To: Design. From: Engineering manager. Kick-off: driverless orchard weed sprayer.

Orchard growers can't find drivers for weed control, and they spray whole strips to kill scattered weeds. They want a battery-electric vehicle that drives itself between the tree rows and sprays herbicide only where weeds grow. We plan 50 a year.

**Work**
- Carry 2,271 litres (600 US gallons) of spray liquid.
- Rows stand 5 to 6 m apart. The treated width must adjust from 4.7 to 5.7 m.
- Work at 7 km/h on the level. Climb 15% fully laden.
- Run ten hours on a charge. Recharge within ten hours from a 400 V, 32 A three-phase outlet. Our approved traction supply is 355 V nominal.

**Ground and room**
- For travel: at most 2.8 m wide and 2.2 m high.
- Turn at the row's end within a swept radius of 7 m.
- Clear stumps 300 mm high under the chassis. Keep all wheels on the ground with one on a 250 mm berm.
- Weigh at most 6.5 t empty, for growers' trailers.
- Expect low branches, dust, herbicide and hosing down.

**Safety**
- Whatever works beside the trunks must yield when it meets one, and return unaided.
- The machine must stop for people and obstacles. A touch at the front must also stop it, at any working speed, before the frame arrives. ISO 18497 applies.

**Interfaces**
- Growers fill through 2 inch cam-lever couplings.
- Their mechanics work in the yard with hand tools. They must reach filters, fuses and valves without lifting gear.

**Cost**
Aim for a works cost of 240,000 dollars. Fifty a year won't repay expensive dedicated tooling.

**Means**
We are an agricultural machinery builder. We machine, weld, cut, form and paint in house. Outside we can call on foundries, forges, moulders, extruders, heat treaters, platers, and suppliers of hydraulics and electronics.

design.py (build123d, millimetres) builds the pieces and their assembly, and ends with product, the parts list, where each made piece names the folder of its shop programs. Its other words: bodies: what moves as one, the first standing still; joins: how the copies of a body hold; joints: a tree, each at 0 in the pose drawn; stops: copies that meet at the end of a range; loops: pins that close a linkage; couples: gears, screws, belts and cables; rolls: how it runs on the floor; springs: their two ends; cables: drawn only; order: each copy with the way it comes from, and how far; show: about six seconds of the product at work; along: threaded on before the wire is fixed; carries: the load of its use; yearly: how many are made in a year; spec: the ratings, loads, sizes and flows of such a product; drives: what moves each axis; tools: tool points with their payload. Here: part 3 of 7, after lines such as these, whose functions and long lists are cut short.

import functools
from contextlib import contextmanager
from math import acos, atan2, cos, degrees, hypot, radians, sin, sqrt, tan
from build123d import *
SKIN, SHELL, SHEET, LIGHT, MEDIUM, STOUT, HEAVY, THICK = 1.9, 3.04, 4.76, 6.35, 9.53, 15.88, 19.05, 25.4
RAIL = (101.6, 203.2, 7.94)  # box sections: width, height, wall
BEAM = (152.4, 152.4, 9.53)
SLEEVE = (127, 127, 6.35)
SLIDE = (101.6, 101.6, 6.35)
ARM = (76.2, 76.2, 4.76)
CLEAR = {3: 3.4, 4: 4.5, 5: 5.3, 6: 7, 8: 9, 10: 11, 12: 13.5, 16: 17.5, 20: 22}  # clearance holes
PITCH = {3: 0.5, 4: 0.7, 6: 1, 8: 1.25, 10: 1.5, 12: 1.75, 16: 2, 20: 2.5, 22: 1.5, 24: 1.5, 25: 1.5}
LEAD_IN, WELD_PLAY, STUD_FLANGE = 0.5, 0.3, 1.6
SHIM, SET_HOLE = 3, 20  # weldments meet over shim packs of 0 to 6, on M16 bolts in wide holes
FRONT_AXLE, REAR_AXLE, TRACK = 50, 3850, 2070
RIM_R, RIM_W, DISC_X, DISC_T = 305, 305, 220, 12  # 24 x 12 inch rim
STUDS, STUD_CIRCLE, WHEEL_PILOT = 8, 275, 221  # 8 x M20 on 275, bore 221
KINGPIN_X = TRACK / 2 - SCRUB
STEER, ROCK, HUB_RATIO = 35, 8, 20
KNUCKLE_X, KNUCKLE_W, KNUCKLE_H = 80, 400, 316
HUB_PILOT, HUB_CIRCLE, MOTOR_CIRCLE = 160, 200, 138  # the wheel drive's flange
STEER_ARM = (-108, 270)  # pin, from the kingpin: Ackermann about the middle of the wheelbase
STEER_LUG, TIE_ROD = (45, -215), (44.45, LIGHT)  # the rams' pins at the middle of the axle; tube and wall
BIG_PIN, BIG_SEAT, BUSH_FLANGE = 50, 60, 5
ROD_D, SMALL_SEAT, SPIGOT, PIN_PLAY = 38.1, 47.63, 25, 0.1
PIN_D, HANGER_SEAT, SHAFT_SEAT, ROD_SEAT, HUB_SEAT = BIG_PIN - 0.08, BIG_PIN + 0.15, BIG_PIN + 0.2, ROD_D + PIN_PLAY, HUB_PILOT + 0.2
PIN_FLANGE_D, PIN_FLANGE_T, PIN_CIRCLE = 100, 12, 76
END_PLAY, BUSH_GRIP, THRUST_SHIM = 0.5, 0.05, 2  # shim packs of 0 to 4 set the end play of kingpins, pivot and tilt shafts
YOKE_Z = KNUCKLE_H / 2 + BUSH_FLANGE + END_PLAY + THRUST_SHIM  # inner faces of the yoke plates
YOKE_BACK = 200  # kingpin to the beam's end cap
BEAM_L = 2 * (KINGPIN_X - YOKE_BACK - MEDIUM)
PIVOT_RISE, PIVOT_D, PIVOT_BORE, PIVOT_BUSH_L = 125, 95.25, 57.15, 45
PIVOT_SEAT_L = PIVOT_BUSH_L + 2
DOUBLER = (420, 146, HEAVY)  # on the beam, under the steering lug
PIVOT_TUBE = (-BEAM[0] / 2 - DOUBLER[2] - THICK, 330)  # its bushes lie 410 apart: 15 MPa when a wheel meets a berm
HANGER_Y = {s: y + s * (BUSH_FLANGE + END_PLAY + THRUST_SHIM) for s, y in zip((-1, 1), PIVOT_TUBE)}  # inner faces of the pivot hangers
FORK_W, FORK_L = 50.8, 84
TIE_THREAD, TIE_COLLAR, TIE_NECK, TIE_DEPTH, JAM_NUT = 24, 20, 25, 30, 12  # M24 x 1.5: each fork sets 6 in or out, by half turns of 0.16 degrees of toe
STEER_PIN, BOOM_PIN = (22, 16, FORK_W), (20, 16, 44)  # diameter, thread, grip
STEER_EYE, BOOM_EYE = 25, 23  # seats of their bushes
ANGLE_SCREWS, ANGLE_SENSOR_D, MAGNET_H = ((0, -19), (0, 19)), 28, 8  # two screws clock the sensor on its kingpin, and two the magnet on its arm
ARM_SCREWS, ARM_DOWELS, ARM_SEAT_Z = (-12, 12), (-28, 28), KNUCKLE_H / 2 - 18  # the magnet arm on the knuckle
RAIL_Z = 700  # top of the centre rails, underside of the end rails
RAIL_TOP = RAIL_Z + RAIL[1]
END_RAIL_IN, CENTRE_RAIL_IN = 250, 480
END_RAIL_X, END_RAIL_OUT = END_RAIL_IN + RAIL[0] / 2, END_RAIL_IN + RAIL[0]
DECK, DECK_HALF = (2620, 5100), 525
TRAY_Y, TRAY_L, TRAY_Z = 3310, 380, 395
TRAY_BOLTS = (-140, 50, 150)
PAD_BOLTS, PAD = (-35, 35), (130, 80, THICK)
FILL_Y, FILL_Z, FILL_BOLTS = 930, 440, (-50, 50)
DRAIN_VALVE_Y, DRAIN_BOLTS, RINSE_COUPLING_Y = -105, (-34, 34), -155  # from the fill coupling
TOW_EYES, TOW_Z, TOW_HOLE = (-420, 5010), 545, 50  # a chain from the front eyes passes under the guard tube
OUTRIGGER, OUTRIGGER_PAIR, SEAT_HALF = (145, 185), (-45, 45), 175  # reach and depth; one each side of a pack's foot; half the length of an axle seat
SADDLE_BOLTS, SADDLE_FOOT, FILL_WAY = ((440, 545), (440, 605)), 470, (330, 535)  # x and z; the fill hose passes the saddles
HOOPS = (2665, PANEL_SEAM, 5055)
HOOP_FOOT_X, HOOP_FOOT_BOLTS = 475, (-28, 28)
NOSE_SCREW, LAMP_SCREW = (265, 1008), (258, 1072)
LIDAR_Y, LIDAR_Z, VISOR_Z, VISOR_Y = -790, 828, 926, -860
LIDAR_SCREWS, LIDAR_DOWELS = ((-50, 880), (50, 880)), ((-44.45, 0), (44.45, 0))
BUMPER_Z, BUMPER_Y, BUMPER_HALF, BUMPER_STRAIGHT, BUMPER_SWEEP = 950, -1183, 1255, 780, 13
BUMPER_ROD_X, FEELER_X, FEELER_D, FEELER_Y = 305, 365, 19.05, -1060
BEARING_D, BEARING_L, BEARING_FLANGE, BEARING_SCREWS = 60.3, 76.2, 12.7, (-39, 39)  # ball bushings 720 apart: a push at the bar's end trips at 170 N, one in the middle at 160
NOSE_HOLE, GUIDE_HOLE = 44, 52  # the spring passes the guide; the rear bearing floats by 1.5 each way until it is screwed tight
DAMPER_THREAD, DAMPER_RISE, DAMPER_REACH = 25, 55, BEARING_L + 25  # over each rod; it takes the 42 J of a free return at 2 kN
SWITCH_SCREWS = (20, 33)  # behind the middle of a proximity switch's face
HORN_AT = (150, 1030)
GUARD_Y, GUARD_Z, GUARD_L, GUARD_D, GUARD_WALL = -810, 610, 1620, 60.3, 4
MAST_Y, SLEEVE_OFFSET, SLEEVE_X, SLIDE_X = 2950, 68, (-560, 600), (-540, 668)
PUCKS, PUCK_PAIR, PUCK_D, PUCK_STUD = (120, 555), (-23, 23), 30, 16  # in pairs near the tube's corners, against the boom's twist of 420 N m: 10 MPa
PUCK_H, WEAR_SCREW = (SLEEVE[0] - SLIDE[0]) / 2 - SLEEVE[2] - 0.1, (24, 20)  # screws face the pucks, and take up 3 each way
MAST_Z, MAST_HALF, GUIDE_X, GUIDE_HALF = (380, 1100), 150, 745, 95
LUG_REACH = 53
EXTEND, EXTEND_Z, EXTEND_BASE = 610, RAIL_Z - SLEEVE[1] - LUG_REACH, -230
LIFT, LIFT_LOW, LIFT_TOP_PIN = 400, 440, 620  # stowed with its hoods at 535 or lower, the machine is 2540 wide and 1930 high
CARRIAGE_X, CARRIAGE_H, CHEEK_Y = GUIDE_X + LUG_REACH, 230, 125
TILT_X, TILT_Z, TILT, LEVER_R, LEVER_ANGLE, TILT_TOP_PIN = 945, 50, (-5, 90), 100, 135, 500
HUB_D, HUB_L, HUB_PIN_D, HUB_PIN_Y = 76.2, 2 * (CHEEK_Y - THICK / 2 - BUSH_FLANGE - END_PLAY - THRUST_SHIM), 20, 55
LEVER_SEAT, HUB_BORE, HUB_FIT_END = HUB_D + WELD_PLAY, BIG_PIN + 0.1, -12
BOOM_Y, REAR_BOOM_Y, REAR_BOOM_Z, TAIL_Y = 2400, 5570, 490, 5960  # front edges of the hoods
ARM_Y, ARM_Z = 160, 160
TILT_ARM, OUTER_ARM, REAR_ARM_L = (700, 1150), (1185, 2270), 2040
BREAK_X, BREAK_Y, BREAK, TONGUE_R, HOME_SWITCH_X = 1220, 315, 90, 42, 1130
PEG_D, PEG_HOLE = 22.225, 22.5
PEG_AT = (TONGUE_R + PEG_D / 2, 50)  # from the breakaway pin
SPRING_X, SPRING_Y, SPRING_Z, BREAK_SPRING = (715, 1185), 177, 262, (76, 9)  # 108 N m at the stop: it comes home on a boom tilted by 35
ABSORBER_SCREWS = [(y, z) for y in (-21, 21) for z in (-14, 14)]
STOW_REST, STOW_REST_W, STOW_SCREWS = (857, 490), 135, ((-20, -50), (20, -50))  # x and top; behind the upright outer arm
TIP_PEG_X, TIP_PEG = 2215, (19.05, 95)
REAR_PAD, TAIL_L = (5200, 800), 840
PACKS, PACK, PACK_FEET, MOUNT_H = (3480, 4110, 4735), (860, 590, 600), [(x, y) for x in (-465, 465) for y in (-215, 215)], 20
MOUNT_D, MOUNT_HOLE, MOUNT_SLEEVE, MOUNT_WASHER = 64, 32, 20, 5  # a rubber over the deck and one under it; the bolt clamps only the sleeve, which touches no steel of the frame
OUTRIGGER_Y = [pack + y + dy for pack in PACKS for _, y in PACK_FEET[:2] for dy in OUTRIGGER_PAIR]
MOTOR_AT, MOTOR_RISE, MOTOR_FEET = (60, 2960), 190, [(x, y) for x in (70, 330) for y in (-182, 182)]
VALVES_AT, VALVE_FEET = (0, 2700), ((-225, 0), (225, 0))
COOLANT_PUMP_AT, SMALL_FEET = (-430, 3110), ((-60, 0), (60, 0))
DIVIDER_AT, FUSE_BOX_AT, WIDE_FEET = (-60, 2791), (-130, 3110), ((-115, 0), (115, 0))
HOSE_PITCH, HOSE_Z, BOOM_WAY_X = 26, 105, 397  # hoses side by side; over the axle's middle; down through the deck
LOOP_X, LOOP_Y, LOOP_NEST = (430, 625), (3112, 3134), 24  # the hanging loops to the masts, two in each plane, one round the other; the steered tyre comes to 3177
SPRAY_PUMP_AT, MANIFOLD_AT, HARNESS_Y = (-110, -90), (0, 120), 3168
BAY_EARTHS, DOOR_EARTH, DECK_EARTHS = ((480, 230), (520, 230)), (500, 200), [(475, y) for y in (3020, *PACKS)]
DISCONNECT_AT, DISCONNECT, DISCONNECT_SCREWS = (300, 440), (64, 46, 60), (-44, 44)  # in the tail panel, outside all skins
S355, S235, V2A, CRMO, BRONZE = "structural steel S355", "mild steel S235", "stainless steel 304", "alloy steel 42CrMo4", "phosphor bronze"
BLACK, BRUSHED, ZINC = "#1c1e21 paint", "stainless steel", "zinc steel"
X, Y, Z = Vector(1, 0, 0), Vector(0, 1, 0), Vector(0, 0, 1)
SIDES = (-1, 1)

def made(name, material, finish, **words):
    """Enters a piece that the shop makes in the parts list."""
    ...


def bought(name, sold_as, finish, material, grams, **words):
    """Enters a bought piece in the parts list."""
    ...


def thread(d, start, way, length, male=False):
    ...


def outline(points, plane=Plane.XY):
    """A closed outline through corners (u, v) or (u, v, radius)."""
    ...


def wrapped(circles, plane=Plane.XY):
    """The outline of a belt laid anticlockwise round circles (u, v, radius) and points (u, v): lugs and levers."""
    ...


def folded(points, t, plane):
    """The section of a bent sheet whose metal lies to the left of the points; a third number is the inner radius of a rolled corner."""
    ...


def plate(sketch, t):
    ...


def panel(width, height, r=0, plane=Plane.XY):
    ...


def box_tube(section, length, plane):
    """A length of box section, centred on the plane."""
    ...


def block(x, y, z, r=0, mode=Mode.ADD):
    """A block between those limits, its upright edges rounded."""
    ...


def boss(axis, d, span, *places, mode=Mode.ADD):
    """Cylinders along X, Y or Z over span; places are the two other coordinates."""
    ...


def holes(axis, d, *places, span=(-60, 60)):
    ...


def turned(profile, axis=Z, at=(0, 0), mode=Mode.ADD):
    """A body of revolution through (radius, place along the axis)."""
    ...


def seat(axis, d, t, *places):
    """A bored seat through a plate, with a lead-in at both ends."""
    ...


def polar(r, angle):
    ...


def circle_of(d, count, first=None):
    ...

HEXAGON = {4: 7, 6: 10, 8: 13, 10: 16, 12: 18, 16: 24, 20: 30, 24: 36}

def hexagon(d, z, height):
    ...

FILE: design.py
@made("Fill bracket", S355, BLACK)
def make_fill_bracket():
    with BuildPart() as p:
        front = RINSE_COUPLING_Y - 22
        plate(outline([(front, -52, 20), (70, -52, 20), (70, 130, 8), (front, 130, 8)], Plane.YZ), LIGHT)
        holes(X, 58)
        holes(X, 36, (DRAIN_VALVE_Y, 0))
        holes(X, CLEAR[16], (RINSE_COUPLING_Y, 0))
        holes(X, CLEAR[8], *[(y, 0) for y in FILL_BOLTS], *[(DRAIN_VALVE_Y, z) for z in DRAIN_BOLTS])
    return p.part


@made("Saddle lug", S355, BLACK)
def make_saddle_lug():
    with BuildPart() as p:
        (x, low), (_, high) = [(x - CENTRE_RAIL_IN, z - RAIL_Z) for x, z in SADDLE_BOLTS]
        plate(outline([(0, low - 32), (0, -2 * RAIL[2]), (x - 30, high + 22, 20), (x - 30, low - 32, 15)], Plane.XZ), MEDIUM)
        holes(Y, CLEAR[16], (x, low), (x, high))
    return p.part


@made("Tow eye", S355, BLACK)
def make_tow_eye():  # for towing and lashing, 40 kN each
    with BuildPart() as p:
        under = RAIL_Z - TOW_Z
        plate(wrapped([(0, 0, 55), (100, under), (90, under + 140, 10), (-90, under + 140, 10), (-100, under)], Plane.YZ), HEAVY)
        holes(X, TOW_HOLE)
    return p.part


@made("Outrigger", S355, BLACK)
def make_outrigger():  # it carries the deck's overhang down the whole wall of the rail
    reach, depth = OUTRIGGER
    with BuildPart() as p:
        plate(outline([(0, 0), (0, -depth), (25, -depth, 10), (55, -75, 40), (reach, -25, 10), (reach, 0)], Plane.XZ), LIGHT)
    return p.part


@made("Nose plate", S355, BLACK)
def make_nose_plate():
    with BuildPart() as p:
        foot = RAIL_TOP - BUMPER_Z
        half = [(85, -118, 15), (110, foot), (FEELER_X + 30, foot, 12), (FEELER_X + 30, 28, 12), (335, 42), (292, 155, 15)]
        plate(outline(half + [(-x, *rest) for x, *rest in half[::-1]], Plane.XZ), HEAVY)
        holes(Y, NOSE_HOLE, *[(s * BUMPER_ROD_X, 0) for s in SIDES])
        holes(Y, 8, *[(s * BUMPER_ROD_X + x, 0) for s in SIDES for x in BEARING_SCREWS])
        holes(Y, 21, *[(s * FEELER_X, 0) for s in SIDES])
        holes(Y, 8, *[(s * x, z - BUMPER_Z) for s in SIDES for x, z in (NOSE_SCREW, LAMP_SCREW)], *[(x, z - BUMPER_Z) for x, z in (*LIDAR_SCREWS, HORN_AT)])
        holes(Y, 20, (0, LAMP_SCREW[1] - BUMPER_Z), (0, LIDAR_Z + 32 - BUMPER_Z))  # leads
    return p.part


@made("Rod guide", S355, BLACK)
def make_rod_guide():
    with BuildPart() as p:
        foot = RAIL_TOP - BUMPER_Z
        half = [(46, foot), (52, 0, 30), (30, DAMPER_RISE + 28, 20)]
        plate(outline(half + [(-x, *rest) for x, *rest in half[::-1]], Plane.XZ), HEAVY)
        holes(Y, GUIDE_HOLE)
        holes(Y, 6, *[(x, 0) for x in BEARING_SCREWS])
        holes(Y, DAMPER_THREAD, (0, DAMPER_RISE))
    return p.part


def deck_holes(d, at, feet):
    holes(Z, d, *[(at[0] + x, at[1] + y - sum(DECK) / 2) for x, y in feet], span=(-1, 10))

@made("Deck", S355, BLACK)
def make_deck():
    with BuildPart() as p:
        plate(folded([(DECK_HALF, -45), (DECK_HALF, LIGHT), (-DECK_HALF, LIGHT), (-DECK_HALF, -45)], LIGHT, Plane.XZ), DECK[1] - DECK[0])
        deck_holes(MOUNT_HOLE, (0, 0), [(x, y + pack) for pack in PACKS for x, y in PACK_FEET])
        deck_holes(CLEAR[10], (0, 0), [(s * HOOP_FOOT_X, hoop + y) for s in SIDES for hoop in HOOPS for y in HOOP_FOOT_BOLTS])
        deck_holes(CLEAR[12], MOTOR_AT, MOTOR_FEET)
        deck_holes(CLEAR[8], VALVES_AT, VALVE_FEET)
        deck_holes(CLEAR[8], DIVIDER_AT, WIDE_FEET)
        deck_holes(6, COOLANT_PUMP_AT, SMALL_FEET)
        deck_holes(6, FUSE_BOX_AT, WIDE_FEET)
        deck_holes(6, (0, 0), DECK_EARTHS)
        for (x, y), size in ((VALVES_AT, (390, 40)), (DIVIDER_AT, (180, 40)), (FUSE_BOX_AT, (150, 60)), *[((s * BOOM_WAY_X, VALVES_AT[1]), (50, 80)) for s in SIDES]):
            extrude(panel(*size, 15, Plane((x, y - sum(DECK) / 2, 0))), LIGHT, Z, mode=Mode.SUBTRACT)  # hoses and leads go down
    return p.part


@made("Pump tray", S235, BLACK)
def make_pump_tray():  # its tall legs spring over the rails: 2 mm takes 50 N
    with BuildPart() as p:
        half, top = END_RAIL_OUT + SHEET, RAIL_Z + RAIL[1] / 2 - TRAY_Z
        plate(folded([(-half, top + 35), (-half, -SHEET), (half, -SHEET), (half, top + 35)], SHEET, Plane.XZ), TRAY_L)
        holes(X, CLEAR[8], *[(y, top) for y in TRAY_BOLTS], span=(-400, 400))
        holes(X, 50, (MANIFOLD_AT[1], 70), (HARNESS_Y - TRAY_Y, 270), span=(-400, 400))  # hoses and leads to the booms
        for y in OUTRIGGER_Y[:2]:
            extrude(panel(22, 2 * OUTRIGGER[1] + 20, 10, Plane((0, y - TRAY_Y, RAIL_TOP - TRAY_Z), Y, X)), 400, both=True, mode=Mode.SUBTRACT)  # the legs pass the outriggers
        holes(Z, CLEAR[8], *[(x + dx, y) for x, y in (SPRAY_PUMP_AT, MANIFOLD_AT) for dx, _ in SMALL_FEET])
    return p.part


# ---------------------------------------------------------------- pins and bushes
def plain_bush(bore, outside, length, flange=None):
    """A bush that goes into its seat along -z; flange: its diameter and thickness."""
    r, outer = bore / 2, (outside + BUSH_GRIP) / 2
    lip, top = (flange[0] / 2, flange[1]) if flange else (outer, 0)
    rim = [(lip, top), (lip, 0), (outer, 0)] if flange else [(outer, 0)]
    turned([(r + 0.3, top), *rim, (outer, 1 - length), (outer - 0.4, -length), (r + 0.3, -length), (r, 0.3 - length), (r, top - 0.3)])


@bought("Large bush", "graphite-plugged bronze bush 50 x 60 x 30 with flange 75 x 5", "bronze", BRONZE, 270)
def make_large_bush():
    with BuildPart() as p:
        plain_bush(BIG_PIN + 0.05, BIG_SEAT, 25, (75, BUSH_FLANGE))
    return p.part


@bought("Pivot bush", "graphite-plugged bronze bush 50 x 60 x 50 with flange 75 x 5", "bronze", BRONZE, 410)
def make_pivot_bush():
    with BuildPart() as p:
        plain_bush(BIG_PIN + 0.05, BIG_SEAT, PIVOT_BUSH_L, (75, BUSH_FLANGE))
    return p.part


@bought("Thrust shims", "stainless shim rings 50 x 75, picked to fill 0 to 4", BRUSHED, V2A, 38)
def make_thrust_shims():  # drawn as one piece
    with BuildPart() as p:
        boss(Z, 75, (0, THRUST_SHIM))
        holes(Z, BIG_PIN + WELD_PLAY)
    return p.part


@bought("Small bush", "graphite-plugged bronze bush 1 1/2 x 1 7/8 x 7/8 inch with flange 2 3/8 x 3/16", "bronze", BRONZE, 150)
def make_small_bush():
    with BuildPart() as p:
        plain_bush(ROD_D + 0.15, SMALL_SEAT, 17.46, (60.33, SHEET))
    return p.part


@bought("Eye bush", "PTFE-lined wrapped bush 22 x 25 x 25", "steel", S235, 21)
def make_eye_bush():
    with BuildPart() as p:
        plain_bush(STEER_PIN[0], STEER_EYE, 25)
    return p.part


@bought("Lug bush", "PTFE-lined wrapped bush 20 x 23 x 15", "steel", S235, 11)
def make_lug_bush():
    with BuildPart() as p:
        plain_bush(BOOM_PIN[0], BOOM_EYE, 15)
    return p.part


def flanged_pin(length):
    r, lip = PIN_D / 2, PIN_FLANGE_D / 2
    turned([(0, PIN_FLANGE_T), (lip - 1, PIN_FLANGE_T), (lip, PIN_FLANGE_T - 1), (lip, 0), (r, 0), (r, 1.5 - length), (r - 1.5, -length), (0, -length)])
    holes(Z, CLEAR[10], *circle_of(PIN_CIRCLE, 4))


KINGPIN_L = 2 * THICK + THRUST_SHIM + BUSH_FLANGE + 1


@made("Kingpin", CRMO, ZINC)
def make_kingpin():
    with BuildPart() as p:
        flanged_pin(KINGPIN_L)
        holes(Z, 10, span=(PIN_FLANGE_T - 15, PIN_FLANGE_T))  # for a puller, or the steering sensor's pilot
        holes(Z, 8.5, span=(PIN_FLANGE_T - 20, PIN_FLANGE_T))
        holes(Z, 4, *ANGLE_SCREWS, span=(PIN_FLANGE_T - 10, PIN_FLANGE_T))
        holes(Z, 3.3, *ANGLE_SCREWS, span=(PIN_FLANGE_T - 13, PIN_FLANGE_T))
    return p.part


@made("Pivot pin", CRMO, ZINC)
def make_pivot_pin():
    with BuildPart() as p:
        flanged_pin(HANGER_Y[1] - HANGER_Y[-1] + 2 * THICK + 3)
    return p.part


def threaded_end(r, shoulder, d, length=None):
    """The profile from a shank of radius r past its shoulder, over relief and thread, to the axis."""
    root, relief, end = d / 2 - 0.7 * PITCH[d], shoulder - 5, shoulder - (length or 1.2 * d + 6)
    return [(r, shoulder + LEAD_IN), (r - LEAD_IN, shoulder), (root, shoulder), (root, relief), (d / 2, relief), (d / 2, end + 1.5), (d / 2 - 1.5, end), (0, end)]


def spanner_flats(across, top):
    for s in SIDES:
        block(sorted((s * across / 2, s * across)), (-across, across), (top - 6, top), mode=Mode.SUBTRACT)


def shoulder_pin(d, size, grip):
    head, r = d / 2 + 5, (d - PIN_PLAY / 2) / 2
    turned([(0, 8), (head - 1, 8), (head, 7), (head, 0), (r, 0), *threaded_end(r, 0.5 - grip, size)])
    spanner_flats(HEXAGON[size], 8)


@made("Steering pin", CRMO, "chrome")
def make_steering_pin():
    with BuildPart() as p:
        shoulder_pin(*STEER_PIN)
    return p.part


@made("Cylinder pin", CRMO, "chrome")
def make_cylinder_pin():
    with BuildPart() as p:
        shoulder_pin(*BOOM_PIN)
    return p.part


BREAK_GRIP, BREAK_FLATS, SPIGOT_R = ARM[1] + 2 * HEAVY, 41, (SPIGOT - PIN_PLAY) / 2


@made("Breakaway pin", CRMO, ZINC)
def make_breakaway_pin():
    with BuildPart() as p:
        r = ROD_D / 2
        turned([(0, 12), (24, 12), (25, 11), (25, 0), (r, 0), (r, HEAVY + 1.5 - BREAK_GRIP), (r - 1, HEAVY + 0.5 - BREAK_GRIP), (SPIGOT_R, HEAVY + 0.5 - BREAK_GRIP), *threaded_end(SPIGOT_R, 0.5 - BREAK_GRIP, 20)])
        spanner_flats(BREAK_FLATS, 12)
    return p.part


# ---------------------------------------------------------------- axles; yoke and knuckle count from the kingpin, x outward
@made("Axle beam", S355, BLACK)
def make_axle_beam():
    with BuildPart() as p:
        box_tube(BEAM, BEAM_L, Plane.YZ)
        holes(Z, 10, span=(0, -BEAM[1]))  # drain
    return p.part


@made("Yoke back", S355, BLACK)
def make_yoke_back():
    with BuildPart() as p:
        plate(panel(BEAM[0], 2 * (YOKE_Z + THICK), 0, Plane.YZ), MEDIUM)
    return p.part


@made("Yoke plate", S355, BLACK)
def make_yoke_plate():
    with BuildPart() as p:
        half = BEAM[0] / 2
        plate(wrapped([(-YOKE_BACK, half), (-YOKE_BACK, -half), (-70, -half), (0, 0, 58), (-70, half)]), THICK)
        seat(Z, BIG_PIN, THICK)
        holes(Z, 10, *circle_of(PIN_CIRCLE, 4))
    return p.part


@made("Yoke cheek", S355, BLACK)
def make_yoke_cheek():
    with BuildPart() as p:
        top, foot = YOKE_Z + 8, -YOKE_Z - THICK + 4  # the upper arm carries the weight
        outside = [(-135, foot), (-215, foot, 10), (-290, -50, 15), (-340, -50, 15), (-340, 50, 15), (-250, 250, 60), (-160, 250, 60), (-75, top + THICK + 6, 8)]
        plate(outline(outside + [(-75, top), (-175, top, 40), (-175, -YOKE_Z - 4, 20), (-135, -YOKE_Z - 4)], Plane.XZ), HEAVY)
    return p.part


@made("Pivot cheek", S355, BLACK)
def make_pivot_cheek():
    with BuildPart() as p:
        plate(wrapped([(-110, 32 - PIVOT_RISE, 6), (110, 32 - PIVOT_RISE, 6), (0, 0, 72)], Plane.XZ), THICK)
        holes(Y, PIVOT_D + WELD_PLAY)
    return p.part


@made("Pivot tube", S355, BLACK)
def make_pivot_tube():
    with BuildPart() as p:
        r, outer, half = BIG_SEAT / 2, PIVOT_D / 2, (PIVOT_TUBE[1] - PIVOT_TUBE[0]) / 2
        end = [(outer, half - 1), (outer - 1, half), (r + LEAD_IN, half), (r, half - LEAD_IN), (r, half - PIVOT_SEAT_L), (PIVOT_BORE / 2, half - PIVOT_SEAT_L)]
        turned(end + [(radius, -z) for radius, z in end[::-1]])
    return p.part


@made("Lug doubler", S355, BLACK)
def make_lug_doubler():  # it spans the beam's wall, and takes the rams' 7 kN m to the beam's top and bottom
    with BuildPart() as p:
        plate(panel(*DOUBLER[:2], 30, Plane.XZ), DOUBLER[2])
    return p.part


@made("Steering lug", S355, BLACK)
def make_steering_lug():
    with BuildPart() as p:
        x, root, half = STEER_LUG[0], -BEAM[0] / 2 - DOUBLER[2] - STEER_LUG[1], DOUBLER[0] / 2 - 25
        side = [(x + 32, -32, 32), (x + 32, 52, 40), (half, root - 15), (half, root)]
        plate(outline(side + [(-u, *rest) for u, *rest in side[::-1]]), THICK)
        holes(Z, STEER_EYE, (-x, 0), (x, 0))
    return p.part


@made("Knuckle plate", S355, BLACK)
def make_knuckle_plate():
    with BuildPart() as p:
        y, z = KNUCKLE_W / 2, KNUCKLE_H / 2
        half = [(115, -z, 20), (y, -45, 20), (y, 45, 20), (115, z, 20)]
        plate(outline(half + [(-u, -v, r) for u, v, r in half], Plane.YZ), THICK)
        holes(X, HUB_SEAT)
        holes(X, CLEAR[16], *circle_of(HUB_CIRCLE, 8))
        holes(X, 6, *[(y, s * ARM_SEAT_Z) for s in SIDES for y in ARM_SCREWS])  # for the magnet arm, either way up
        holes(X, 8, *[(y, s * ARM_SEAT_Z) for s in SIDES for y in ARM_DOWELS])
    return p.part


@made("Knuckle ear", S355, BLACK)
def make_knuckle_ear():
    with BuildPart() as p:
        plate(wrapped([(KNUCKLE_X, -100), (KNUCKLE_X, 100), (0, 0, 55)]), THICK)
        seat(Z, BIG_SEAT, THICK)
    return p.part


@made("Steering arm", S355, BLACK)
def make_steering_arm():
    with BuildPart() as p:
        plate(wrapped([(KNUCKLE_X, 90), (KNUCKLE_X, 196), (20, 222, 20), (*STEER_ARM, 32)]), THICK)
        holes(Z, STEER_EYE, STEER_ARM)
    return p.part


TIE_ROD_HALF = KINGPIN_X + STEER_ARM[0]
TIE_SHOULDER = TIE_ROD_HALF - FORK_L - TIE_NECK


@made("Tie rod", S355, BLACK)
def make_tie_rod():
    with BuildPart() as p:
        d, wall = TIE_ROD
        boss(X, d, (TIE_COLLAR - TIE_SHOULDER, TIE_SHOULDER - TIE_COLLAR))
        holes(X, d - 2 * wall, span=(-TRACK, TRACK))
        holes(Z, 4, span=(0, -d))  # vent
    return p.part


@made("Tie rod end", S355, BLACK, threads=[thread(TIE_THREAD, (0, 0, -5), -Z, TIE_NECK + TIE_DEPTH - 5, male=True)])
def make_tie_rod_end():
    d, wall = TIE_ROD
    with BuildPart() as p:
        r, spigot, end = d / 2, (d - WELD_PLAY) / 2 - wall, TIE_COLLAR + 20
        turned([(0, end), (spigot - 1, end), (spigot, end - 1), (spigot, TIE_COLLAR), (r - 3, TIE_COLLAR), (r, TIE_COLLAR - 3), *threaded_end(r, 0, TIE_THREAD, TIE_NECK + TIE_DEPTH)])
    return p.part


@bought("Jam nut", "thin nut ISO 8675 M24 x 1.5", ZINC, "steel C45", 60, threads=[thread(TIE_THREAD, (0, 0, 0), Z, JAM_NUT)])
def make_jam_nut():
    with BuildPart() as p:
        hexagon(TIE_THREAD, 0, JAM_NUT)
        holes(Z, TIE_THREAD)
    return p.part


FORK_SLOT, FORK_THROAT, FORK_ROOT, FORK_NOSE, FORK_CORNER = THICK + 1, 48, 10, 28, 18


@made("Tie rod fork", S355, BLACK, threads=[thread(TIE_THREAD, (-FORK_L, 0, 0), X, FORK_L - FORK_THROAT)])
def make_tie_rod_fork():
    with BuildPart() as p:
        half = FORK_W / 2
        extrude(outline([(-FORK_L, -half), (FORK_NOSE, -half, FORK_CORNER), (FORK_NOSE, half, FORK_CORNER), (-FORK_L, half)]), half, both=True)
        extrude(outline([(-FORK_THROAT, -FORK_SLOT / 2, FORK_ROOT), (40, -FORK_SLOT / 2), (40, FORK_SLOT / 2), (-FORK_THROAT, FORK_SLOT / 2, FORK_ROOT)], Plane.XZ), FORK_W, both=True, mode=Mode.SUBTRACT)
        holes(Z, STEER_PIN[0])
        holes(X, TIE_THREAD, span=(-FORK_L, FORK_ROOT - FORK_THROAT))
    return p.part


SENSOR_TOP = YOKE_Z + THICK + PIN_FLANGE_T + 20


def eared(height):
    extrude(wrapped([(*ANGLE_SCREWS[0], 6), (1, 0, 13), (*ANGLE_SCREWS[1], 6), (-1, 0, 13)]), height, Z)


@bought("Steering sensor", "flanged Hall angle sensor with CAN, 24 V, 360 degrees, zero taught; 1.5 of offset allowed", "black plastic", "PBT-GF30", 70)
def make_steering_sensor():
    with BuildPart() as p:
        turned([(0, -6), (3.7, -6), (4.2, -5.5), (4.2, 0), (ANGLE_SENSOR_D / 2, 0), (ANGLE_SENSOR_D / 2, 20), (0, 20)])
        eared(4)
        holes(Z, CLEAR[4], *ANGLE_SCREWS)
    return p.part


@bought("Sensor magnet", "position magnet for the Hall angle sensor, magnetised across, in a flanged carrier with an index mark", "black plastic", "PBT-GF30", 20,
        threads=[thread(4, (x, y, 0), Z, MAGNET_H) for x, y in ANGLE_SCREWS])
def make_sensor_magnet():
    with BuildPart() as p:
        eared(MAGNET_H)
        holes(Z, 4, *ANGLE_SCREWS)
    return p.part


@made("Magnet arm", V2A, BRUSHED)
def make_magnet_arm():  # its dowels hold the magnet within 0.4 of the kingpin's axis
    with BuildPart() as p:
        face, top = KNUCKLE_X + THICK + SHELL, SENSOR_TOP + 3 + MAGNET_H + SHELL
        plate(folded([(face, ARM_SEAT_Z - 12), (face, top), (-18, top)], SHELL, Plane.XZ), 80)
        holes(X, CLEAR[6], *[(y, ARM_SEAT_Z) for y in ARM_SCREWS], span=(face - 5, face + 5))
        holes(X, 8.2, *[(y, ARM_SEAT_Z) for y in ARM_DOWELS], span=(face - 5, face + 5))
        holes(Z, CLEAR[4], *ANGLE_SCREWS, span=(top - 5, top + 5))
    return p.part


# ---------------------------------------------------------------- wheel drive
DRIVE = "wheel drive: piston motor 45 cm3 250 bar with speed pickup, spring-applied brake, planetary reducer 20:1"
HUB_FACE = KNUCKLE_X + THICK
HUB_BEARINGS, HUB_BEARING_W = (158, 222), 38  # two 32022 tapered roller bearings, back to back


@bought("Drive spindle", DRIVE, BLACK, "ductile iron", 22000,
        threads=[thread(16, (HUB_FACE, y, z), X, 28) for y, z in circle_of(HUB_CIRCLE, 8)] + [thread(8, (86, y, z), X, 18) for y, z in circle_of(MOTOR_CIRCLE, 4)])
def make_drive_spindle():
    with BuildPart() as p:
        turned([(22, 86), (HUB_PILOT / 2 - 1, 86), (HUB_PILOT / 2, 87), (HUB_PILOT / 2, HUB_FACE), (120, HUB_FACE), (120, 138), (70, 138), (70, HUB_BEARINGS[0]), (55, HUB_BEARINGS[0]),
                (55, HUB_BEARINGS[1] + HUB_BEARING_W), (66, HUB_BEARINGS[1] + HUB_BEARING_W), (66, 274), (88, 274), (88, 288), (22, 288)], X)
        boss(X, 70, (288, 336), *circle_of(112, 3))  # planets, on the fixed carrier
        holes(X, 16, *circle_of(HUB_CIRCLE, 8), span=(HUB_FACE, HUB_FACE + 28))
        holes(X, 8, *circle_of(MOTOR_CIRCLE, 4), span=(86, 104))
    return p.part


@bought("Drive drum", DRIVE, BLACK, "ductile iron", 30000, threads=[thread(20, (DISC_X, y, z), X, 40, male=True) for y, z in circle_of(STUD_CIRCLE, STUDS)])
def make_drive_drum():
    with BuildPart() as p:
        r, inner, outer = WHEEL_PILOT / 2 - 0.2, HUB_BEARINGS[0] + HUB_BEARING_W, HUB_BEARINGS[1]
        turned([(85, 141), (r, 141), (r, DISC_X - 24), (162, DISC_X - 24), (162, DISC_X), (r, DISC_X), (r, 350), (r - 8, 358), (0, 358), (0, 348), (12.1, 348), (12.1, 340),
                (92, 340), (92, 266), (85, 266), (85, outer), (76, outer), (76, inner), (85, inner)], X)
        boss(X, 20, (DISC_X, DISC_X + 40), *circle_of(STUD_CIRCLE, STUDS))
    return p.part


@bought("Drive cone", DRIVE, "steel", "bearing steel 100Cr6", 2000)
def make_drive_cone():
    with BuildPart() as p:
        turned([(55, 0), (78, 0), (68, HUB_BEARING_W), (55, HUB_BEARING_W)])
    return p.part


@bought("Drive cup", DRIVE, "steel", "bearing steel 100Cr6", 1000)
def make_drive_cup():
    with BuildPart() as p:
        turned([(78.1, 0), (85, 0), (85, HUB_BEARING_W), (68.1, HUB_BEARING_W)])
    return p.part


@bought("Drive seal", DRIVE, "black rubber", "rubber NBR", 160)
def make_drive_seal():
    with BuildPart() as p:
        turned([(70, 142), (85, 142), (85, 155), (70, 155)], X)
    return p.part


@bought("Drive brake", DRIVE, BLACK, "ductile iron", 5500)
def make_drive_brake():
    with BuildPart() as p:
        turned([(20, 16), (78, 16), (78, 86), (22, 86), (22, 72), (61, 72), (61, 30), (20, 30)], X)
        holes(X, CLEAR[8], *circle_of(MOTOR_CIRCLE, 4), span=(16, 86))
    return p.part


PORT_SCREWS, PORT_TOP, PORT_X, PORT_HALF = ((-85, -13), (-85, 13)), 146, -75, 40  # the hoses leave its side, one above the other


@bought("Drive motor", DRIVE, BLACK, "ductile iron", 8500, threads=[thread(8, (x, y, 66), -Z, 14) for x, y in PORT_SCREWS])
def make_drive_motor():
    with BuildPart() as p:
        turned([(0, -130), (54, -130), (60, -124), (60, 0), (78, 0), (78, 16), (15.1, 16), (15.1, -4), (48, -4), (48, -96), (12.1, -96), (12.1, -112), (0, -112)], X)
        block((-110, -60), (-28, 28), (50, 66), 4)  # port face
        holes(Z, 8, *PORT_SCREWS, span=(52, 66))
        holes(X, CLEAR[8], *circle_of(MOTOR_CIRCLE, 4), span=(0, 16))
    return p.part


@bought("Port block", "cross-port relief block 280 bar with swivel elbows, brake and drain ports and pickup socket", ZINC, "cast iron", 2000)
def make_port_block():
    with BuildPart() as p:
        block((-110, -60), (-PORT_HALF, PORT_HALF), (66, PORT_TOP), 4)
        holes(Z, CLEAR[8], *PORT_SCREWS, span=(66, PORT_TOP))
    return p.part


@bought("Drive rotor", DRIVE, "steel", CRMO, 7000)
def make_drive_rotor():
    with BuildPart() as p:
        turned([(0, -111), (12, -111), (12, -95), (45, -95), (45, -12), (15, -12), (15, 31), (60, 31), (60, 71), (15, 71), (15, 290), (20, 290), (20, 338), (12, 338), (12, 347), (0, 347)], X)  # cylinder block, brake discs, sun
    return p.part


# ---------------------------------------------------------------- hydraulic cylinders; from the base pin along x, pins along z
def span_of(a, b):
    return hypot(a[0] - b[0], a[1] - b[1])


def outer_lock():
    """How far the outer wheel is turned when the inner one is at full lock."""
    arm = Vector(STEER_ARM).rotate(Axis.Z, STEER) + Vector(2 * KINGPIN_X, 0)
    radius = hypot(*STEER_ARM)
    return degrees(atan2(arm.Y, arm.X) + acos((arm.length**2 + radius**2 - 4 * TIE_ROD_HALF**2) / (2 * arm.length * radius)) - atan2(STEER_ARM[1], -STEER_ARM[0]))


def steering_length(angle):
    arm = Vector(-STEER_ARM[0], -STEER_ARM[1]).rotate(Axis.Z, angle)
    return span_of((KINGPIN_X - arm.X, arm.Y), STEER_LUG)


TILT_BASE = (CARRIAGE_X + STOUT + LUG_REACH, TILT_TOP_PIN)
LIFT_BASE = MAST_Z[0] + HEAVY + LUG_REACH


def lever_tip(tilt=0):
    x, z = polar(LEVER_R, LEVER_ANGLE + tilt)
    return TILT_X + x, TILT_Z + z


CYLINDERS = {  # bore, rod, pin, lug, shortest, longest
    "steering": (50, 28, STEER_PIN, THICK, steering_length(outer_lock()), steering_length(-STEER)),
    "extension": (40, 25, BOOM_PIN, HEAVY, SLIDE_X[1] - LUG_REACH - EXTEND_BASE, SLIDE_X[1] - LUG_REACH - EXTEND_BASE + EXTEND),
    "lift": (40, 25, BOOM_PIN, HEAVY, LIFT_LOW + LIFT_TOP_PIN - LIFT_BASE, LIFT_LOW + LIFT_TOP_PIN - LIFT_BASE + LIFT),
    "tilt": (50, 25, BOOM_PIN, HEAVY, span_of(lever_tip(TILT[0]), TILT_BASE), span_of(lever_tip(TILT[1]), TILT_BASE))}
PISTON_L = 30


def cylinder_name(kind):
    bore, rod, _, _, short, long = CYLINDERS[kind]
    return f"hydraulic cylinder {bore}/{rod} x {long - short:.0f}, 160 bar, with load-holding valve" + ("" if kind == "steering" else " and position sensor")


def clevis(kind, way):
    """A fork about the origin, with its body toward +x or -x."""
    _, _, (pin, _, width), lug, _, _ = CYLINDERS[kind]
    r, throat = {"steering": (25, FORK_THROAT), "tilt": (20, 58)}.get(kind, (20, 38))
    extrude(outline([(way * (throat + 14), -r), (way * (throat + 14), r), (-way * r, r, r - 2), (-way * r, -r, r - 2)]), width / 2, both=True)
    block(sorted((-way * 2 * r, way * throat)), (-2 * r, 2 * r), (-lug / 2 - 0.5, lug / 2 + 0.5), mode=Mode.SUBTRACT)
    holes(Z, pin)
    return throat + 14


def valve_at(kind):
    """How far along the barrel its load-holding valve sits: at the base, or at the gland of the upright lift cylinder."""
    short, long = CYLINDERS[kind][4:]
    return 110 + (long - short - 40 if kind == "lift" else 0)


def valve_side(kind):
    return {"steering": Z, "extension": Y}.get(kind, -Y)


def cylinder_barrel(kind):
    bore, rod, _, _, short, long = CYLINDERS[kind]
    start = clevis(kind, 1)
    floor, outer = start + 12, bore / 2 + 6
    gland = floor + long - short + PISTON_L + 1
    turned([(0, start), (outer, start), (outer, gland + 34), (outer - 4, gland + 38), (rod / 2 + 0.05, gland + 38), (rod / 2 + 0.05, gland), (bore / 2, gland), (bore / 2, floor), (0, floor)], X)
    out, other_port = valve_side(kind), floor + 10 if kind == "lift" else gland
    for x, length, width, height in ((valve_at(kind), 48, 32, 24), (other_port, 18, 18, 18)):
        extrude(panel(length, width, 2, Plane(X * x + out * (outer - 4), X, out)), height + 4)
    boss(X, 10, (valve_at(kind), other_port), tuple(out * (outer + 10))[1:])  # steel line


def cylinder_rod(kind):
    """From the rod's pin back to the piston."""
    bore, rod, _, _, short, _ = CYLINDERS[kind]
    neck = clevis(kind, -1)
    tail = neck + 12.5 - short
    turned([(0, tail), (bore / 2 - 0.05, tail), (bore / 2 - 0.05, tail + PISTON_L), (rod / 2, tail + PISTON_L), (rod / 2, -neck), (0, -neck)], X)


@bought("Steering barrel", cylinder_name("steering"), BLACK, S355, 4600)
def make_steering_barrel():
    with BuildPart() as p:
        cylinder_barrel("steering")
    return p.part


@bought("Steering rod", cylinder_name("steering"), "chrome", "steel C45", 3200)
def make_steering_rod():
    with BuildPart() as p:
        cylinder_rod("steering")
    return p.part


@bought("Extension barrel", cylinder_name("extension"), BLACK, S355, 5200)
def make_extension_barrel():
    with BuildPart() as p:
        cylinder_barrel("extension")
    return p.part


@bought("Extension rod", cylinder_name("extension"), "chrome", "steel C45", 3400)
def make_extension_rod():
    with BuildPart() as p:
        cylinder_rod("extension")
    return p.part


@bought("Lift barrel", cylinder_name("lift"), BLACK, S355, 3900)
def make_lift_barrel():
    with BuildPart() as p:
        cylinder_barrel("lift")
    return p.part


@bought("Lift rod", cylinder_name("lift"), "chrome", "steel C45", 2500)
def make_lift_rod():
    with BuildPart() as p:
        cylinder_rod("lift")
    return p.part


@bought("Tilt barrel", cylinder_name("tilt"), BLACK, S355, 3200)
def make_tilt_barrel():
    with BuildPart() as p:
        cylinder_barrel("tilt")
    return p.part


@bought("Tilt rod", cylinder_name("tilt"), "chrome", "steel C45", 1500)
def make_tilt_rod():
    with BuildPart() as p:
        cylinder_rod("tilt")
    return p.part


# ---------------------------------------------------------------- boom slides and masts
@made("Slide sleeve", S355, BLACK)
def make_slide_sleeve():
    with BuildPart() as p:
        box_tube(SLEEVE, SLEEVE_X[1] - SLEEVE_X[0], Plane.YZ)
        spots = [(x - sum(SLEEVE_X) / 2, across) for x in PUCKS for across in PUCK_PAIR]
        for axis, puck_side in ((Y, 1), (Z, -1)):
            holes(axis, PUCK_STUD, *spots, span=(0, puck_side * SLEEVE[0]))
            holes(axis, WEAR_SCREW[0], *spots, span=(0, -puck_side * SLEEVE[0]))
    return p.part


@made("Wear puck", "acetal (POM)", "white plastic")
def make_wear_puck():
    with BuildPart() as p:
        r, stud_r = PUCK_D / 2, PUCK_STUD / 2 + 0.05
        turned([(0, PUCK_H), (r - 1, PUCK_H), (r, PUCK_H - 1), (r, 0), (stud_r, 0), (stud_r, -5), (stud_r - 1, -6), (0, -6)])
    return p.part


@bought("Wear screw", "self-locking graphite-plugged bronze wear screw M24 x 1.5 x 20", "bronze", BRONZE, 65, threads=[thread(WEAR_SCREW[0], (0, 0, PUCK_H - 1.5), -Z, WEAR_SCREW[1] - 1.5, male=True)])
def make_wear_screw():
    with BuildPart() as p:
        r, back = WEAR_SCREW[0] / 2, PUCK_H - WEAR_SCREW[1]
        turned([(0, PUCK_H), (r - 1.5, PUCK_H), (r, PUCK_H - 1.5), (r, back), (0, back)])
        with BuildSketch(Plane.XY.offset(back)):
            RegularPolygon(6, 6, major_radius=False)
        extrude(amount=9, mode=Mode.SUBTRACT)
    return p.part


@made("Slide tube", S355, BLACK)
def make_slide_tube():
    with BuildPart() as p:
        box_tube(SLIDE, SLIDE_X[1] - SLIDE_X[0], Plane.YZ)
    return p.part


@made("Cylinder lug", S355, BLACK)
def make_cylinder_lug():
    with BuildPart() as p:
        plate(wrapped([(0, 0, 26), (LUG_REACH, -34), (LUG_REACH, 34)], Plane.XZ), HEAVY)
        holes(Y, BOOM_EYE)
    return p.part


MAST_FACE, LIFT_VALVE_Z = SLIDE_X[1] + HEAVY, LIFT_BASE + valve_at("lift")


@made("Hose guide", S355, BLACK)
def make_hose_guide():
    with BuildPart() as p:
        mast, edge = SLIDE_X[1] - LOOP_X[1] - LOOP_NEST / 2, MAST_Y + MAST_HALF - sum(LOOP_Y) / 2
        plate(outline([(-38, edge - 25, 10), (mast, edge - 25), (mast, edge), (mast + 8, edge), (mast + 8, 36, 12), (-38, 36, 12)]), LIGHT)
        extrude(panel(50, 46, 11), LIGHT, both=True, mode=Mode.SUBTRACT)
    return p.part


@made("Mast plate", S355, BLACK)
def make_mast_plate():
    with BuildPart() as p:
        plate(panel(2 * MAST_HALF, MAST_Z[1] - MAST_Z[0], 0, Plane.YZ), HEAVY)
        holes(X, 60, (0, LIFT_VALVE_Z - sum(MAST_Z) / 2))  # the lift cylinder's hoses
    return p.part


def mast_shelf(notch):
    back, half = MAST_FACE - GUIDE_X, MAST_HALF - 10
    gap = [(42, -52), (-40, -52, 12), (-40, 52, 12), (42, 52)] if notch else []
    plate(outline([(back, -half), (42, -half, 35), *gap, (42, half, 35), (back, half)]), HEAVY)


@made("Mast foot", S355, BLACK)
def make_mast_foot():
    with BuildPart() as p:
        mast_shelf(False)
        holes(Z, SPIGOT, *[(0, s * GUIDE_HALF) for s in SIDES])
    return p.part


@made("Mast head", S355, BLACK)
def make_mast_head():
    with BuildPart() as p:
        mast_shelf(True)
        seat(Z, ROD_SEAT, HEAVY, *[(0, s * GUIDE_HALF) for s in SIDES])
    return p.part


@made("Guide rod", "steel C45", "chrome")
def make_guide_rod():
    with BuildPart() as p:
        r, top = ROD_D / 2, MAST_Z[1] - MAST_Z[0] - HEAVY + 20
        turned([(0, top), (r - 1, top), (r, top - 1), (r, 1), (r - 1, 0), (SPIGOT_R, 0), *threaded_end(SPIGOT_R, 0.5 - HEAVY, 20)])
        holes(Y, 8, (0, top - 11))  # for a tommy bar
    return p.part


@made("Carriage plate", S355, BLACK)
def make_carriage_plate():
    with BuildPart() as p:
        half = [(137, 0), (137, 545, 20), (50, LIFT_TOP_PIN + 45, 20)]
        plate(outline(half + [(-y, *rest) for y, *rest in half[::-1]], Plane.YZ), STOUT)
    return p.part


@made("Carriage shelf", S355, BLACK)
def make_carriage_shelf():
    with BuildPart() as p:
        plate(outline([(LUG_REACH, -135), (LUG_REACH, 135), (-42, 135, 30), (-42, 52, 8), (38, 52, 12), (38, -52, 12), (-42, -52, 8), (-42, -135, 30)]), HEAVY)
        seat(Z, SMALL_SEAT, HEAVY, *[(0, s * GUIDE_HALF) for s in SIDES])
    return p.part


@made("Carriage cheek", S355, BLACK)
def make_carriage_cheek():
    with BuildPart() as p:
        root, (x, top) = CARRIAGE_X + STOUT - TILT_X, (STOW_REST[0] - TILT_X, STOW_REST[1] - TILT_Z)
        plate(wrapped([(root, -TILT_Z), (0, 0, 50), (x + 28, top - 16, 16), (root, top)], Plane.XZ), THICK)
        seat(Y, BIG_SEAT, THICK)
        holes(Y, 8, *[(x + dx, top + dz) for dx, dz in STOW_SCREWS])
    return p.part


CHEEK_FRONT = MAST_Y - BOOM_Y - CHEEK_Y - THICK / 2


@made("Stow rest", V2A, BRUSHED)
def make_stow_rest():  # it locks the breakaway of a folded boom, 3 behind the arm; its slanted corners lead the arm in
    with BuildPart() as p:
        tip, half = ARM_Y + ARM[0] / 2 + 3 - CHEEK_FRONT, STOW_REST_W / 2
        plate(folded([(0, STOW_SCREWS[0][1] - 20), (0, 0), (tip, 0)], LIGHT, Plane.YZ), STOW_REST_W)
        for s in SIDES:
            extrude(outline([(s * half, tip), (s * half, tip + 20), (s * (half - 30), tip)]), LIGHT, -Z, mode=Mode.SUBTRACT)
        holes(Y, CLEAR[8], *STOW_SCREWS, span=(0, -LIGHT))
    return p.part


SHAFT = (BOOM_Y + ARM_Y - ARM[0] / 2 - HEAVY - 10 - MAST_Y, CHEEK_Y + THICK / 2 + 6)


@made("Tilt shaft", CRMO, BLACK)
def make_tilt_shaft():
    with BuildPart() as p:
        r, (start, end) = PIN_D / 2, SHAFT
        turned([(0, start), (r - 1, start), (r, start + 1), (r, end - 2), (r - 2, end), (0, end)])
        holes(Y, HUB_PIN_D, (0, HUB_PIN_Y))
    return p.part


@made("Lever hub", S355, BLACK)
def make_lever_hub():
    with BuildPart() as p:
        r, outer, half = HUB_BORE / 2, HUB_D / 2, HUB_L / 2
        relief = [(r, HUB_FIT_END), (r + 1, HUB_FIT_END - 1), (r + 1, 1 - half), (r + 2, -half)]  # the fit is as long as a boring bar reaches
        turned([(outer - 1, -half), (outer, 1 - half), (outer, half - 1), (outer - 1, half), (r + 1, half), (r, half - 1), *relief])
        holes(Y, HUB_PIN_D, (0, HUB_PIN_Y))
    return p.part

@bought("Hub pin", "heavy spring pin ISO 8752 20 x 75", "blackened steel", "spring steel", 115)
def make_hub_pin():
    with BuildPart() as p:
        r, half = HUB_PIN_D / 2, 37.5
        turned([(r - 4, -half), (r - 1, -half), (r, 3 - half), (r, half - 3), (r - 1, half), (r - 4, half)])
    return p.part


@made("Tilt lever", S355, BLACK)
def make_tilt_lever():
    with BuildPart() as p:
        tip = polar(LEVER_R, LEVER_ANGLE)
        plate(wrapped([(0, 0, 25), (*tip, 24)], Plane.XZ), HEAVY)
        boss(Y, 102, (-HEAVY / 2, HEAVY / 2))
        holes(Y, LEVER_SEAT)
        holes(Y, BOOM_EYE, tip)
    return p.part


# ---------------------------------------------------------------- boom arms
@made("Tilt arm", S355, BLACK)
def make_tilt_arm():
    with BuildPart() as p:
        box_tube(ARM, TILT_ARM[1] - TILT_ARM[0], Plane.YZ)
        holes(Z, 4, *[(HOME_SWITCH_X - x - sum(TILT_ARM) / 2, 0) for x in SWITCH_SCREWS], span=(0, ARM[1]))
    return p.part


@made("Outer arm", S355, BLACK)
def make_outer_arm():
    with BuildPart() as p:
        box_tube(ARM, OUTER_ARM[1] - OUTER_ARM[0], Plane.YZ)
    return p.part


@made("Rear arm", S355, BLACK)
def make_rear_arm():
    with BuildPart() as p:
        box_tube(ARM, REAR_ARM_L, Plane.YZ)
    return p.part


@made("Arm cap", S355, BLACK)
def make_arm_cap():
    with BuildPart() as p:
        plate(panel(ARM[0] - 4, ARM[1] - 4, 8, Plane.YZ), LIGHT)
        holes(X, 8)  # vent
    return p.part


@made("Stop cap", S355, BLACK)
def make_stop_cap():
    with BuildPart() as p:
        plate(panel(ARM[0] - 4, ARM[1] - 4, 8, Plane.YZ), LIGHT)
        holes(X, 34)
        holes(X, 6, *ABSORBER_SCREWS)
    return p.part


ABSORBER_FLANGE = 9.5


@bought("Shock absorber", "shock absorber M33 x 50, 330 J, with rectangular flange", "blackened steel", "steel C45", 650)
def make_shock_absorber():  # pushed in by the arm, and drawn as one piece
    with BuildPart() as p:
        button = OUTER_ARM[0] - TILT_ARM[1] - 2 * LIGHT
        turned([(0, -98), (15, -98), (16.5, -96), (16.5, ABSORBER_FLANGE), (12.5, ABSORBER_FLANGE), (12.5, button, 1), (0, button)], X)
        extrude(panel(54, 40, 4, Plane.YZ), ABSORBER_FLANGE, X)
        holes(X, CLEAR[6], *ABSORBER_SCREWS)
    return p.part


@made("Shaft plate", S355, BLACK)
def make_shaft_plate():
    with BuildPart() as p:
        top = ARM_Z - TILT_Z + 14
        plate(wrapped([(0, 0, 44), (48, top, 8), (-48, top, 8)], Plane.XZ), HEAVY)
        holes(Y, SHAFT_SEAT)
    return p.part


ARM_BACK = ARM_Y + ARM[0] / 2
TONGUE_Z = ARM[1] / 2 - SHEET - END_PLAY - HEAVY / 2


@made("Hinge tongue", S355, BLACK)
def make_hinge_tongue():
    with BuildPart() as p:
        root = ARM_BACK - BREAK_Y
        plate(wrapped([(1030 - BREAK_X, root), (TILT_ARM[1] - 8 - BREAK_X, root), (0, 0, TONGUE_R), (-75, TONGUE_R - 15, 15)]), HEAVY)
        seat(Z, SMALL_SEAT, HEAVY)
    return p.part


def hinge_fork():
    front = ARM_Y - 24 - BREAK_Y
    plate(wrapped([(SPRING_X[1] - 8 - BREAK_X, front + 10, 10), (72, front + 10, 10), (*PEG_AT, 26), (0, 0, 44)]), HEAVY)
    holes(Z, PEG_HOLE, PEG_AT)


@made("Upper hinge fork", S355, BLACK)
def make_upper_hinge_fork():
    with BuildPart() as p:
        hinge_fork()
        seat(Z, ROD_SEAT, HEAVY)
    return p.part


@made("Lower hinge fork", S355, BLACK)
def make_lower_hinge_fork():
    with BuildPart() as p:
        hinge_fork()
        holes(Z, SPIGOT)
    return p.part


@made("Stop peg", S235, BLACK)
def make_stop_peg():
    with BuildPart() as p:
        boss(Z, PEG_D, (-BREAK_GRIP / 2 - 8, BREAK_GRIP / 2 + 8))
    return p.part


@made("Tip peg", S235, BLACK)
def make_tip_peg():
    with BuildPart() as p:
        boss(Z, TIP_PEG[0], (0, TIP_PEG[1]))
    return p.part


POST_R = 12.5


def spring_post(foot):
    """Grooved for the spring's hook."""
    turned([(0, foot - SPRING_Z), (POST_R, foot - SPRING_Z), (POST_R, -5), (8, -5), (8, 5), (POST_R, 5), (POST_R, 13), (POST_R - 1, 14), (0, 14)])


@made("Long spring post", S355, BLACK)
def make_long_spring_post():
    with BuildPart() as p:
        spring_post(ARM_Z + ARM[1] / 2)
    return p.part


@made("Short spring post", S355, BLACK)
def make_short_spring_post():
    with BuildPart() as p:
        spring_post(ARM_Z + ARM[1] / 2 + HEAVY)
    return p.part


@made("Home flag", S355, BLACK)
def make_home_flag():  # the home switch looks up at it across 5
    with BuildPart() as p:
        plate(wrapped([(0, 0, 21), (HOME_SWITCH_X - SPRING_X[1], ARM_Y - SPRING_Y, 18)]), SHELL)
        holes(Z, 2 * POST_R + WELD_PLAY)
    return p.part


BREAK_SPRING_L = SPRING_X[1] - SPRING_X[0] - 2 * POST_R


@made("Breakaway spring", "spring steel", BLACK)
def make_breakaway_spring():
    outer, wire = BREAK_SPRING
    with BuildPart() as p:
        boss(Z, outer, (0, BREAK_SPRING_L))
        holes(Z, outer - 2 * wire, span=(0, BREAK_SPRING_L))
    return p.part


@made("Tail bracket", S355, BLACK)
def make_tail_bracket():
    with BuildPart() as p:
        arm = (REAR_BOOM_Y + ARM_Y - REAR_PAD[0], REAR_BOOM_Z + ARM_Z - REAR_PAD[1])
        end = TAIL_Y - 50 - REAR_PAD[0]
        plate(wrapped([(-40, -40, 25), (arm[0] - 40, arm[1] - 45, 25), (end, arm[1], 50), (50, 60, 25), (-40, 60, 25)], Plane.YZ), MEDIUM)
        holes(X, SET_HOLE, *[(y, 0) for y in PAD_BOLTS])
        extrude(panel(ARM[0] + WELD_PLAY, ARM[1] + WELD_PLAY, 2 * ARM[2], Plane((0, *arm), Y, X)), MEDIUM, both=True, mode=Mode.SUBTRACT)
        holes(X, GUARD_D + WELD_PLAY, (end, arm[1]))
    return p.part


@made("Tail tube", S235, BLACK)
def make_tail_tube():
    with BuildPart() as p:
        boss(X, GUARD_D, (-TAIL_L / 2, TAIL_L / 2))
        holes(X, GUARD_D - 2 * GUARD_WALL, span=(-TAIL_L, TAIL_L))
    return p.part


# ---------------------------------------------------------------- power pack and spray circuit
def footed(feet, size, height, x, y):
    """A foot plate with clearance holes."""
    block(x, y, (0, height), 6)
    holes(Z, CLEAR[size], *feet, span=(0, height))


def tapped(feet, size, depth=16):
    holes(Z, size, *feet, span=(0, depth))


def tapped_in(feet, size, depth=16):
    return [thread(size, (x, y, 0), Z, depth) for x, y in feet]


PACK_TOP_SCREWS = [(x, 0) for x in (-235, 235)]


@bought("Battery pack", "immersion-cooled lithium-ion pack 355 V 63 kWh with protection, contactors and thermistors, IP66 with its plugs", "#9aa0a6 paint", "aluminium 6061-T6", 430000,
        threads=[thread(8, (x, y, PACK[2]), -Z, 16) for x, y in PACK_TOP_SCREWS])
def make_battery_pack():
    width, length, height = PACK
    with BuildPart() as p:
        block((-width / 2, width / 2), (-length / 2, length / 2), (0, height), 25)
        block((-width / 2 - 6, width / 2 + 6), (-length / 2 - 6, length / 2 + 6), (height - 90, height - 76), 30)  # lid flange
        for _, y in PACK_FEET[:2]:
            block((-495, 495), (y - 35, y + 35), (0, 20), 10)
        holes(Z, CLEAR[12], *PACK_FEET)
        boss(Z, 44, (height, height + 24), (350, -60), (350, 60))  # high-voltage socket, data socket
        boss(Z, 28, (height, height + 24), (-350, -60), (-350, 60))  # coolant
        holes(Z, 8, *PACK_TOP_SCREWS, span=(height - 16, height))
    return p.part


@bought("Pack mount", "load half of a two-piece centre-bolt isolator 64 x 20, 110 kg at 2 mm", "black rubber", "rubber NR", 75)
def make_pack_mount():  # drawn as loaded
    with BuildPart() as p:
        r, outer, spigot = MOUNT_SLEEVE / 2, MOUNT_D / 2, MOUNT_HOLE / 2
        turned([(r, -LIGHT), (spigot - 1, -LIGHT), (spigot, 1 - LIGHT), (spigot, 0), (outer, 0), (outer, MOUNT_H, 5), (r, MOUNT_H)])
    return p.part


@bought("Rebound rubber", "rebound half of a two-piece centre-bolt isolator 64 x 20", "black rubber", "rubber NR", 70)
def make_rebound_rubber():  # drawn as preloaded
    with BuildPart() as p:
        turned([(MOUNT_SLEEVE / 2, 0), (MOUNT_D / 2, 0), (MOUNT_D / 2, MOUNT_H, 5), (MOUNT_SLEEVE / 2, MOUNT_H)])
    return p.part


@bought("Mount sleeve", "spacer tube with snubbing washer 64 for a two-piece isolator, M12", ZINC, S235, 180)
def make_mount_sleeve():
    with BuildPart() as p:
        r, outer, end = MOUNT_SLEEVE / 2, MOUNT_D / 2, -2 * MOUNT_H - LIGHT
        turned([(0, MOUNT_WASHER), (outer, MOUNT_WASHER), (outer, 0), (r, 0), (r, end + 1), (r - 1, end), (0, end)])
        holes(Z, CLEAR[12])
    return p.part


@bought("Junction box", "high-voltage junction box 400 V 250 A with fuses, contactors, precharge and insulation monitor, IP66 with its plugs", "#d8661c paint", "aluminium A380", 14000)
def make_junction_box():
    with BuildPart() as p:
        footed(PACK_TOP_SCREWS, 8, 6, (-255, 255), (-40, 40))
        block((-210, 210), (-170, 170), (0, 140), 20)
    return p.part


@bought("Service disconnect", "panel-mounted manual service disconnect 400 V 250 A with interlock loop and padlock eye, IP66 and IP67, touch-proof", "#d8661c plastic", "PA6-GF30 V0", 750)
def make_service_disconnect():  # socket and plug are drawn as one piece
    width, height, depth = DISCONNECT
    with BuildPart() as p:
        footed([(x, 0) for x in DISCONNECT_SCREWS], 6, 5, (-55, 55), (-34, 34))
        block((-width / 2, width / 2), (-height / 2, height / 2), (-depth, 45), 6)
        block((-width / 2, width / 2), (-6, 6), (45, 70), 3)  # pull handle
        block((8 - width / 2, width / 2 - 8), (-6, 6), (45, 62), mode=Mode.SUBTRACT)
    return p.part


PUMP_BOLTS = ((-73, 0), (73, 0))  # SAE B-B: pilot 101.6, two bolts 146 apart
INVERTER_SCREWS = ((200, -150), (200, 150))


MOTOR, PUMP = "liquid-cooled permanent-magnet motor 355 V 55 kW 3000 rpm with resolver, IP66 with its plugs", "hydrostatic pump 53 cm3 with charge pump, filter and load-sensing pump 22 cm3, SAE B-B, 24 V control"
MOTOR_BEARINGS, MOTOR_BEARING_W, SPLINE_END = (40, 333), 27, 46  # two 6310 ball bearings


def spline(span, play=0, mode=Mode.ADD):
    """SAE B-B: 15 teeth, 25.4 over them."""
    teeth = [polar(r + play, 360 * (k + share) / 15) for k in range(15) for r, share in ((11, 0), (12.7, 0.2), (12.7, 0.5), (11, 0.7))]
    extrude(outline(teeth, Plane.YZ.offset(span[0])), span[1] - span[0], X, mode=mode)


@bought("Main motor", MOTOR, "#3a3f45 paint", "aluminium A356", 34000,
        threads=[thread(12, (0, y, MOTOR_RISE), X, 26) for y, _ in PUMP_BOLTS] + [thread(8, (x, y, 2 * MOTOR_RISE), -Z, 16) for x, y in INVERTER_SCREWS])
def make_main_motor():
    with BuildPart() as p:
        turned([(50.8, 0), (100, 0), (140, 40), (160, 40), (160, 360), (120, 390), (0, 390), (0, 12), (50.8, 12)], X, (0, MOTOR_RISE))
        for x in (70, 330):
            block((x - 30, x + 30), (-205, 205), (0, 20), 8)
            block((x - 30, x + 30), (-110, 110), (0, 100))
        block((120, 280), (-170, 170), (2 * MOTOR_RISE - 22, 2 * MOTOR_RISE), 10)
        block((120, 280), (-90, 90), (MOTOR_RISE, 2 * MOTOR_RISE - 22))
        front, back = MOTOR_BEARINGS
        turned([(0, 12), (25, 12), (25, front - 2), (47, front - 2), (47, front), (55, front), (55, front + MOTOR_BEARING_W), (135, front + MOTOR_BEARING_W), (135, back), (55, back),
                (55, back + MOTOR_BEARING_W), (47, back + MOTOR_BEARING_W), (47, 380), (0, 380)], X, (0, MOTOR_RISE), Mode.SUBTRACT)
        holes(Z, CLEAR[12], *MOTOR_FEET)
        holes(X, 12, *[(y, MOTOR_RISE) for y, _ in PUMP_BOLTS], span=(0, 26))
        holes(Z, 8, *INVERTER_SCREWS, span=(2 * MOTOR_RISE - 16, 2 * MOTOR_RISE))
    return p.part


@bought("Main stator", MOTOR, "copper", "electrical steel M270-35A", 34000)
def make_main_stator():
    with BuildPart() as p:
        turned([(100, 90, 10), (128, 90, 10), (128, 120), (135, 120), (135, 280), (128, 280), (128, 310, 10), (100, 310, 10), (100, 280), (91, 280), (91, 120), (100, 120)], X)  # stack and end windings
    return p.part


@bought("Main rotor", MOTOR, "steel", CRMO, 25000)
def make_main_rotor():
    with BuildPart() as p:
        front, back = MOTOR_BEARINGS
        turned([(0, 13), (22, 13), (22, front), (24.98, front), (24.98, front + MOTOR_BEARING_W), (31, front + MOTOR_BEARING_W), (31, 120), (90, 120), (90, 280), (31, 280), (31, back), (24.98, back),
                (24.98, back + MOTOR_BEARING_W), (15, back + MOTOR_BEARING_W), (15, 376), (0, 376)], X)  # its tail carries the resolver
        spline((13, SPLINE_END), 0.03, Mode.SUBTRACT)
    return p.part


@bought("Main bearing", MOTOR, "steel", "bearing steel 100Cr6", 1050)
def make_main_bearing():
    with BuildPart() as p:
        turned([(25, 0, 1), (55, 0, 1), (55, MOTOR_BEARING_W, 1), (25, MOTOR_BEARING_W, 1)], X)
    return p.part


@bought("Inverter", "liquid-cooled inverter 400 V 250 A with safe torque off, IP66 with its plugs", "aluminium", "aluminium A380", 12000)
def make_inverter():
    with BuildPart() as p:
        footed([(0, y) for _, y in INVERTER_SCREWS], 8, 6, (-40, 40), (-168, 168))
        block((-170, 170), (-125, 125), (0, 110), 15)
    return p.part
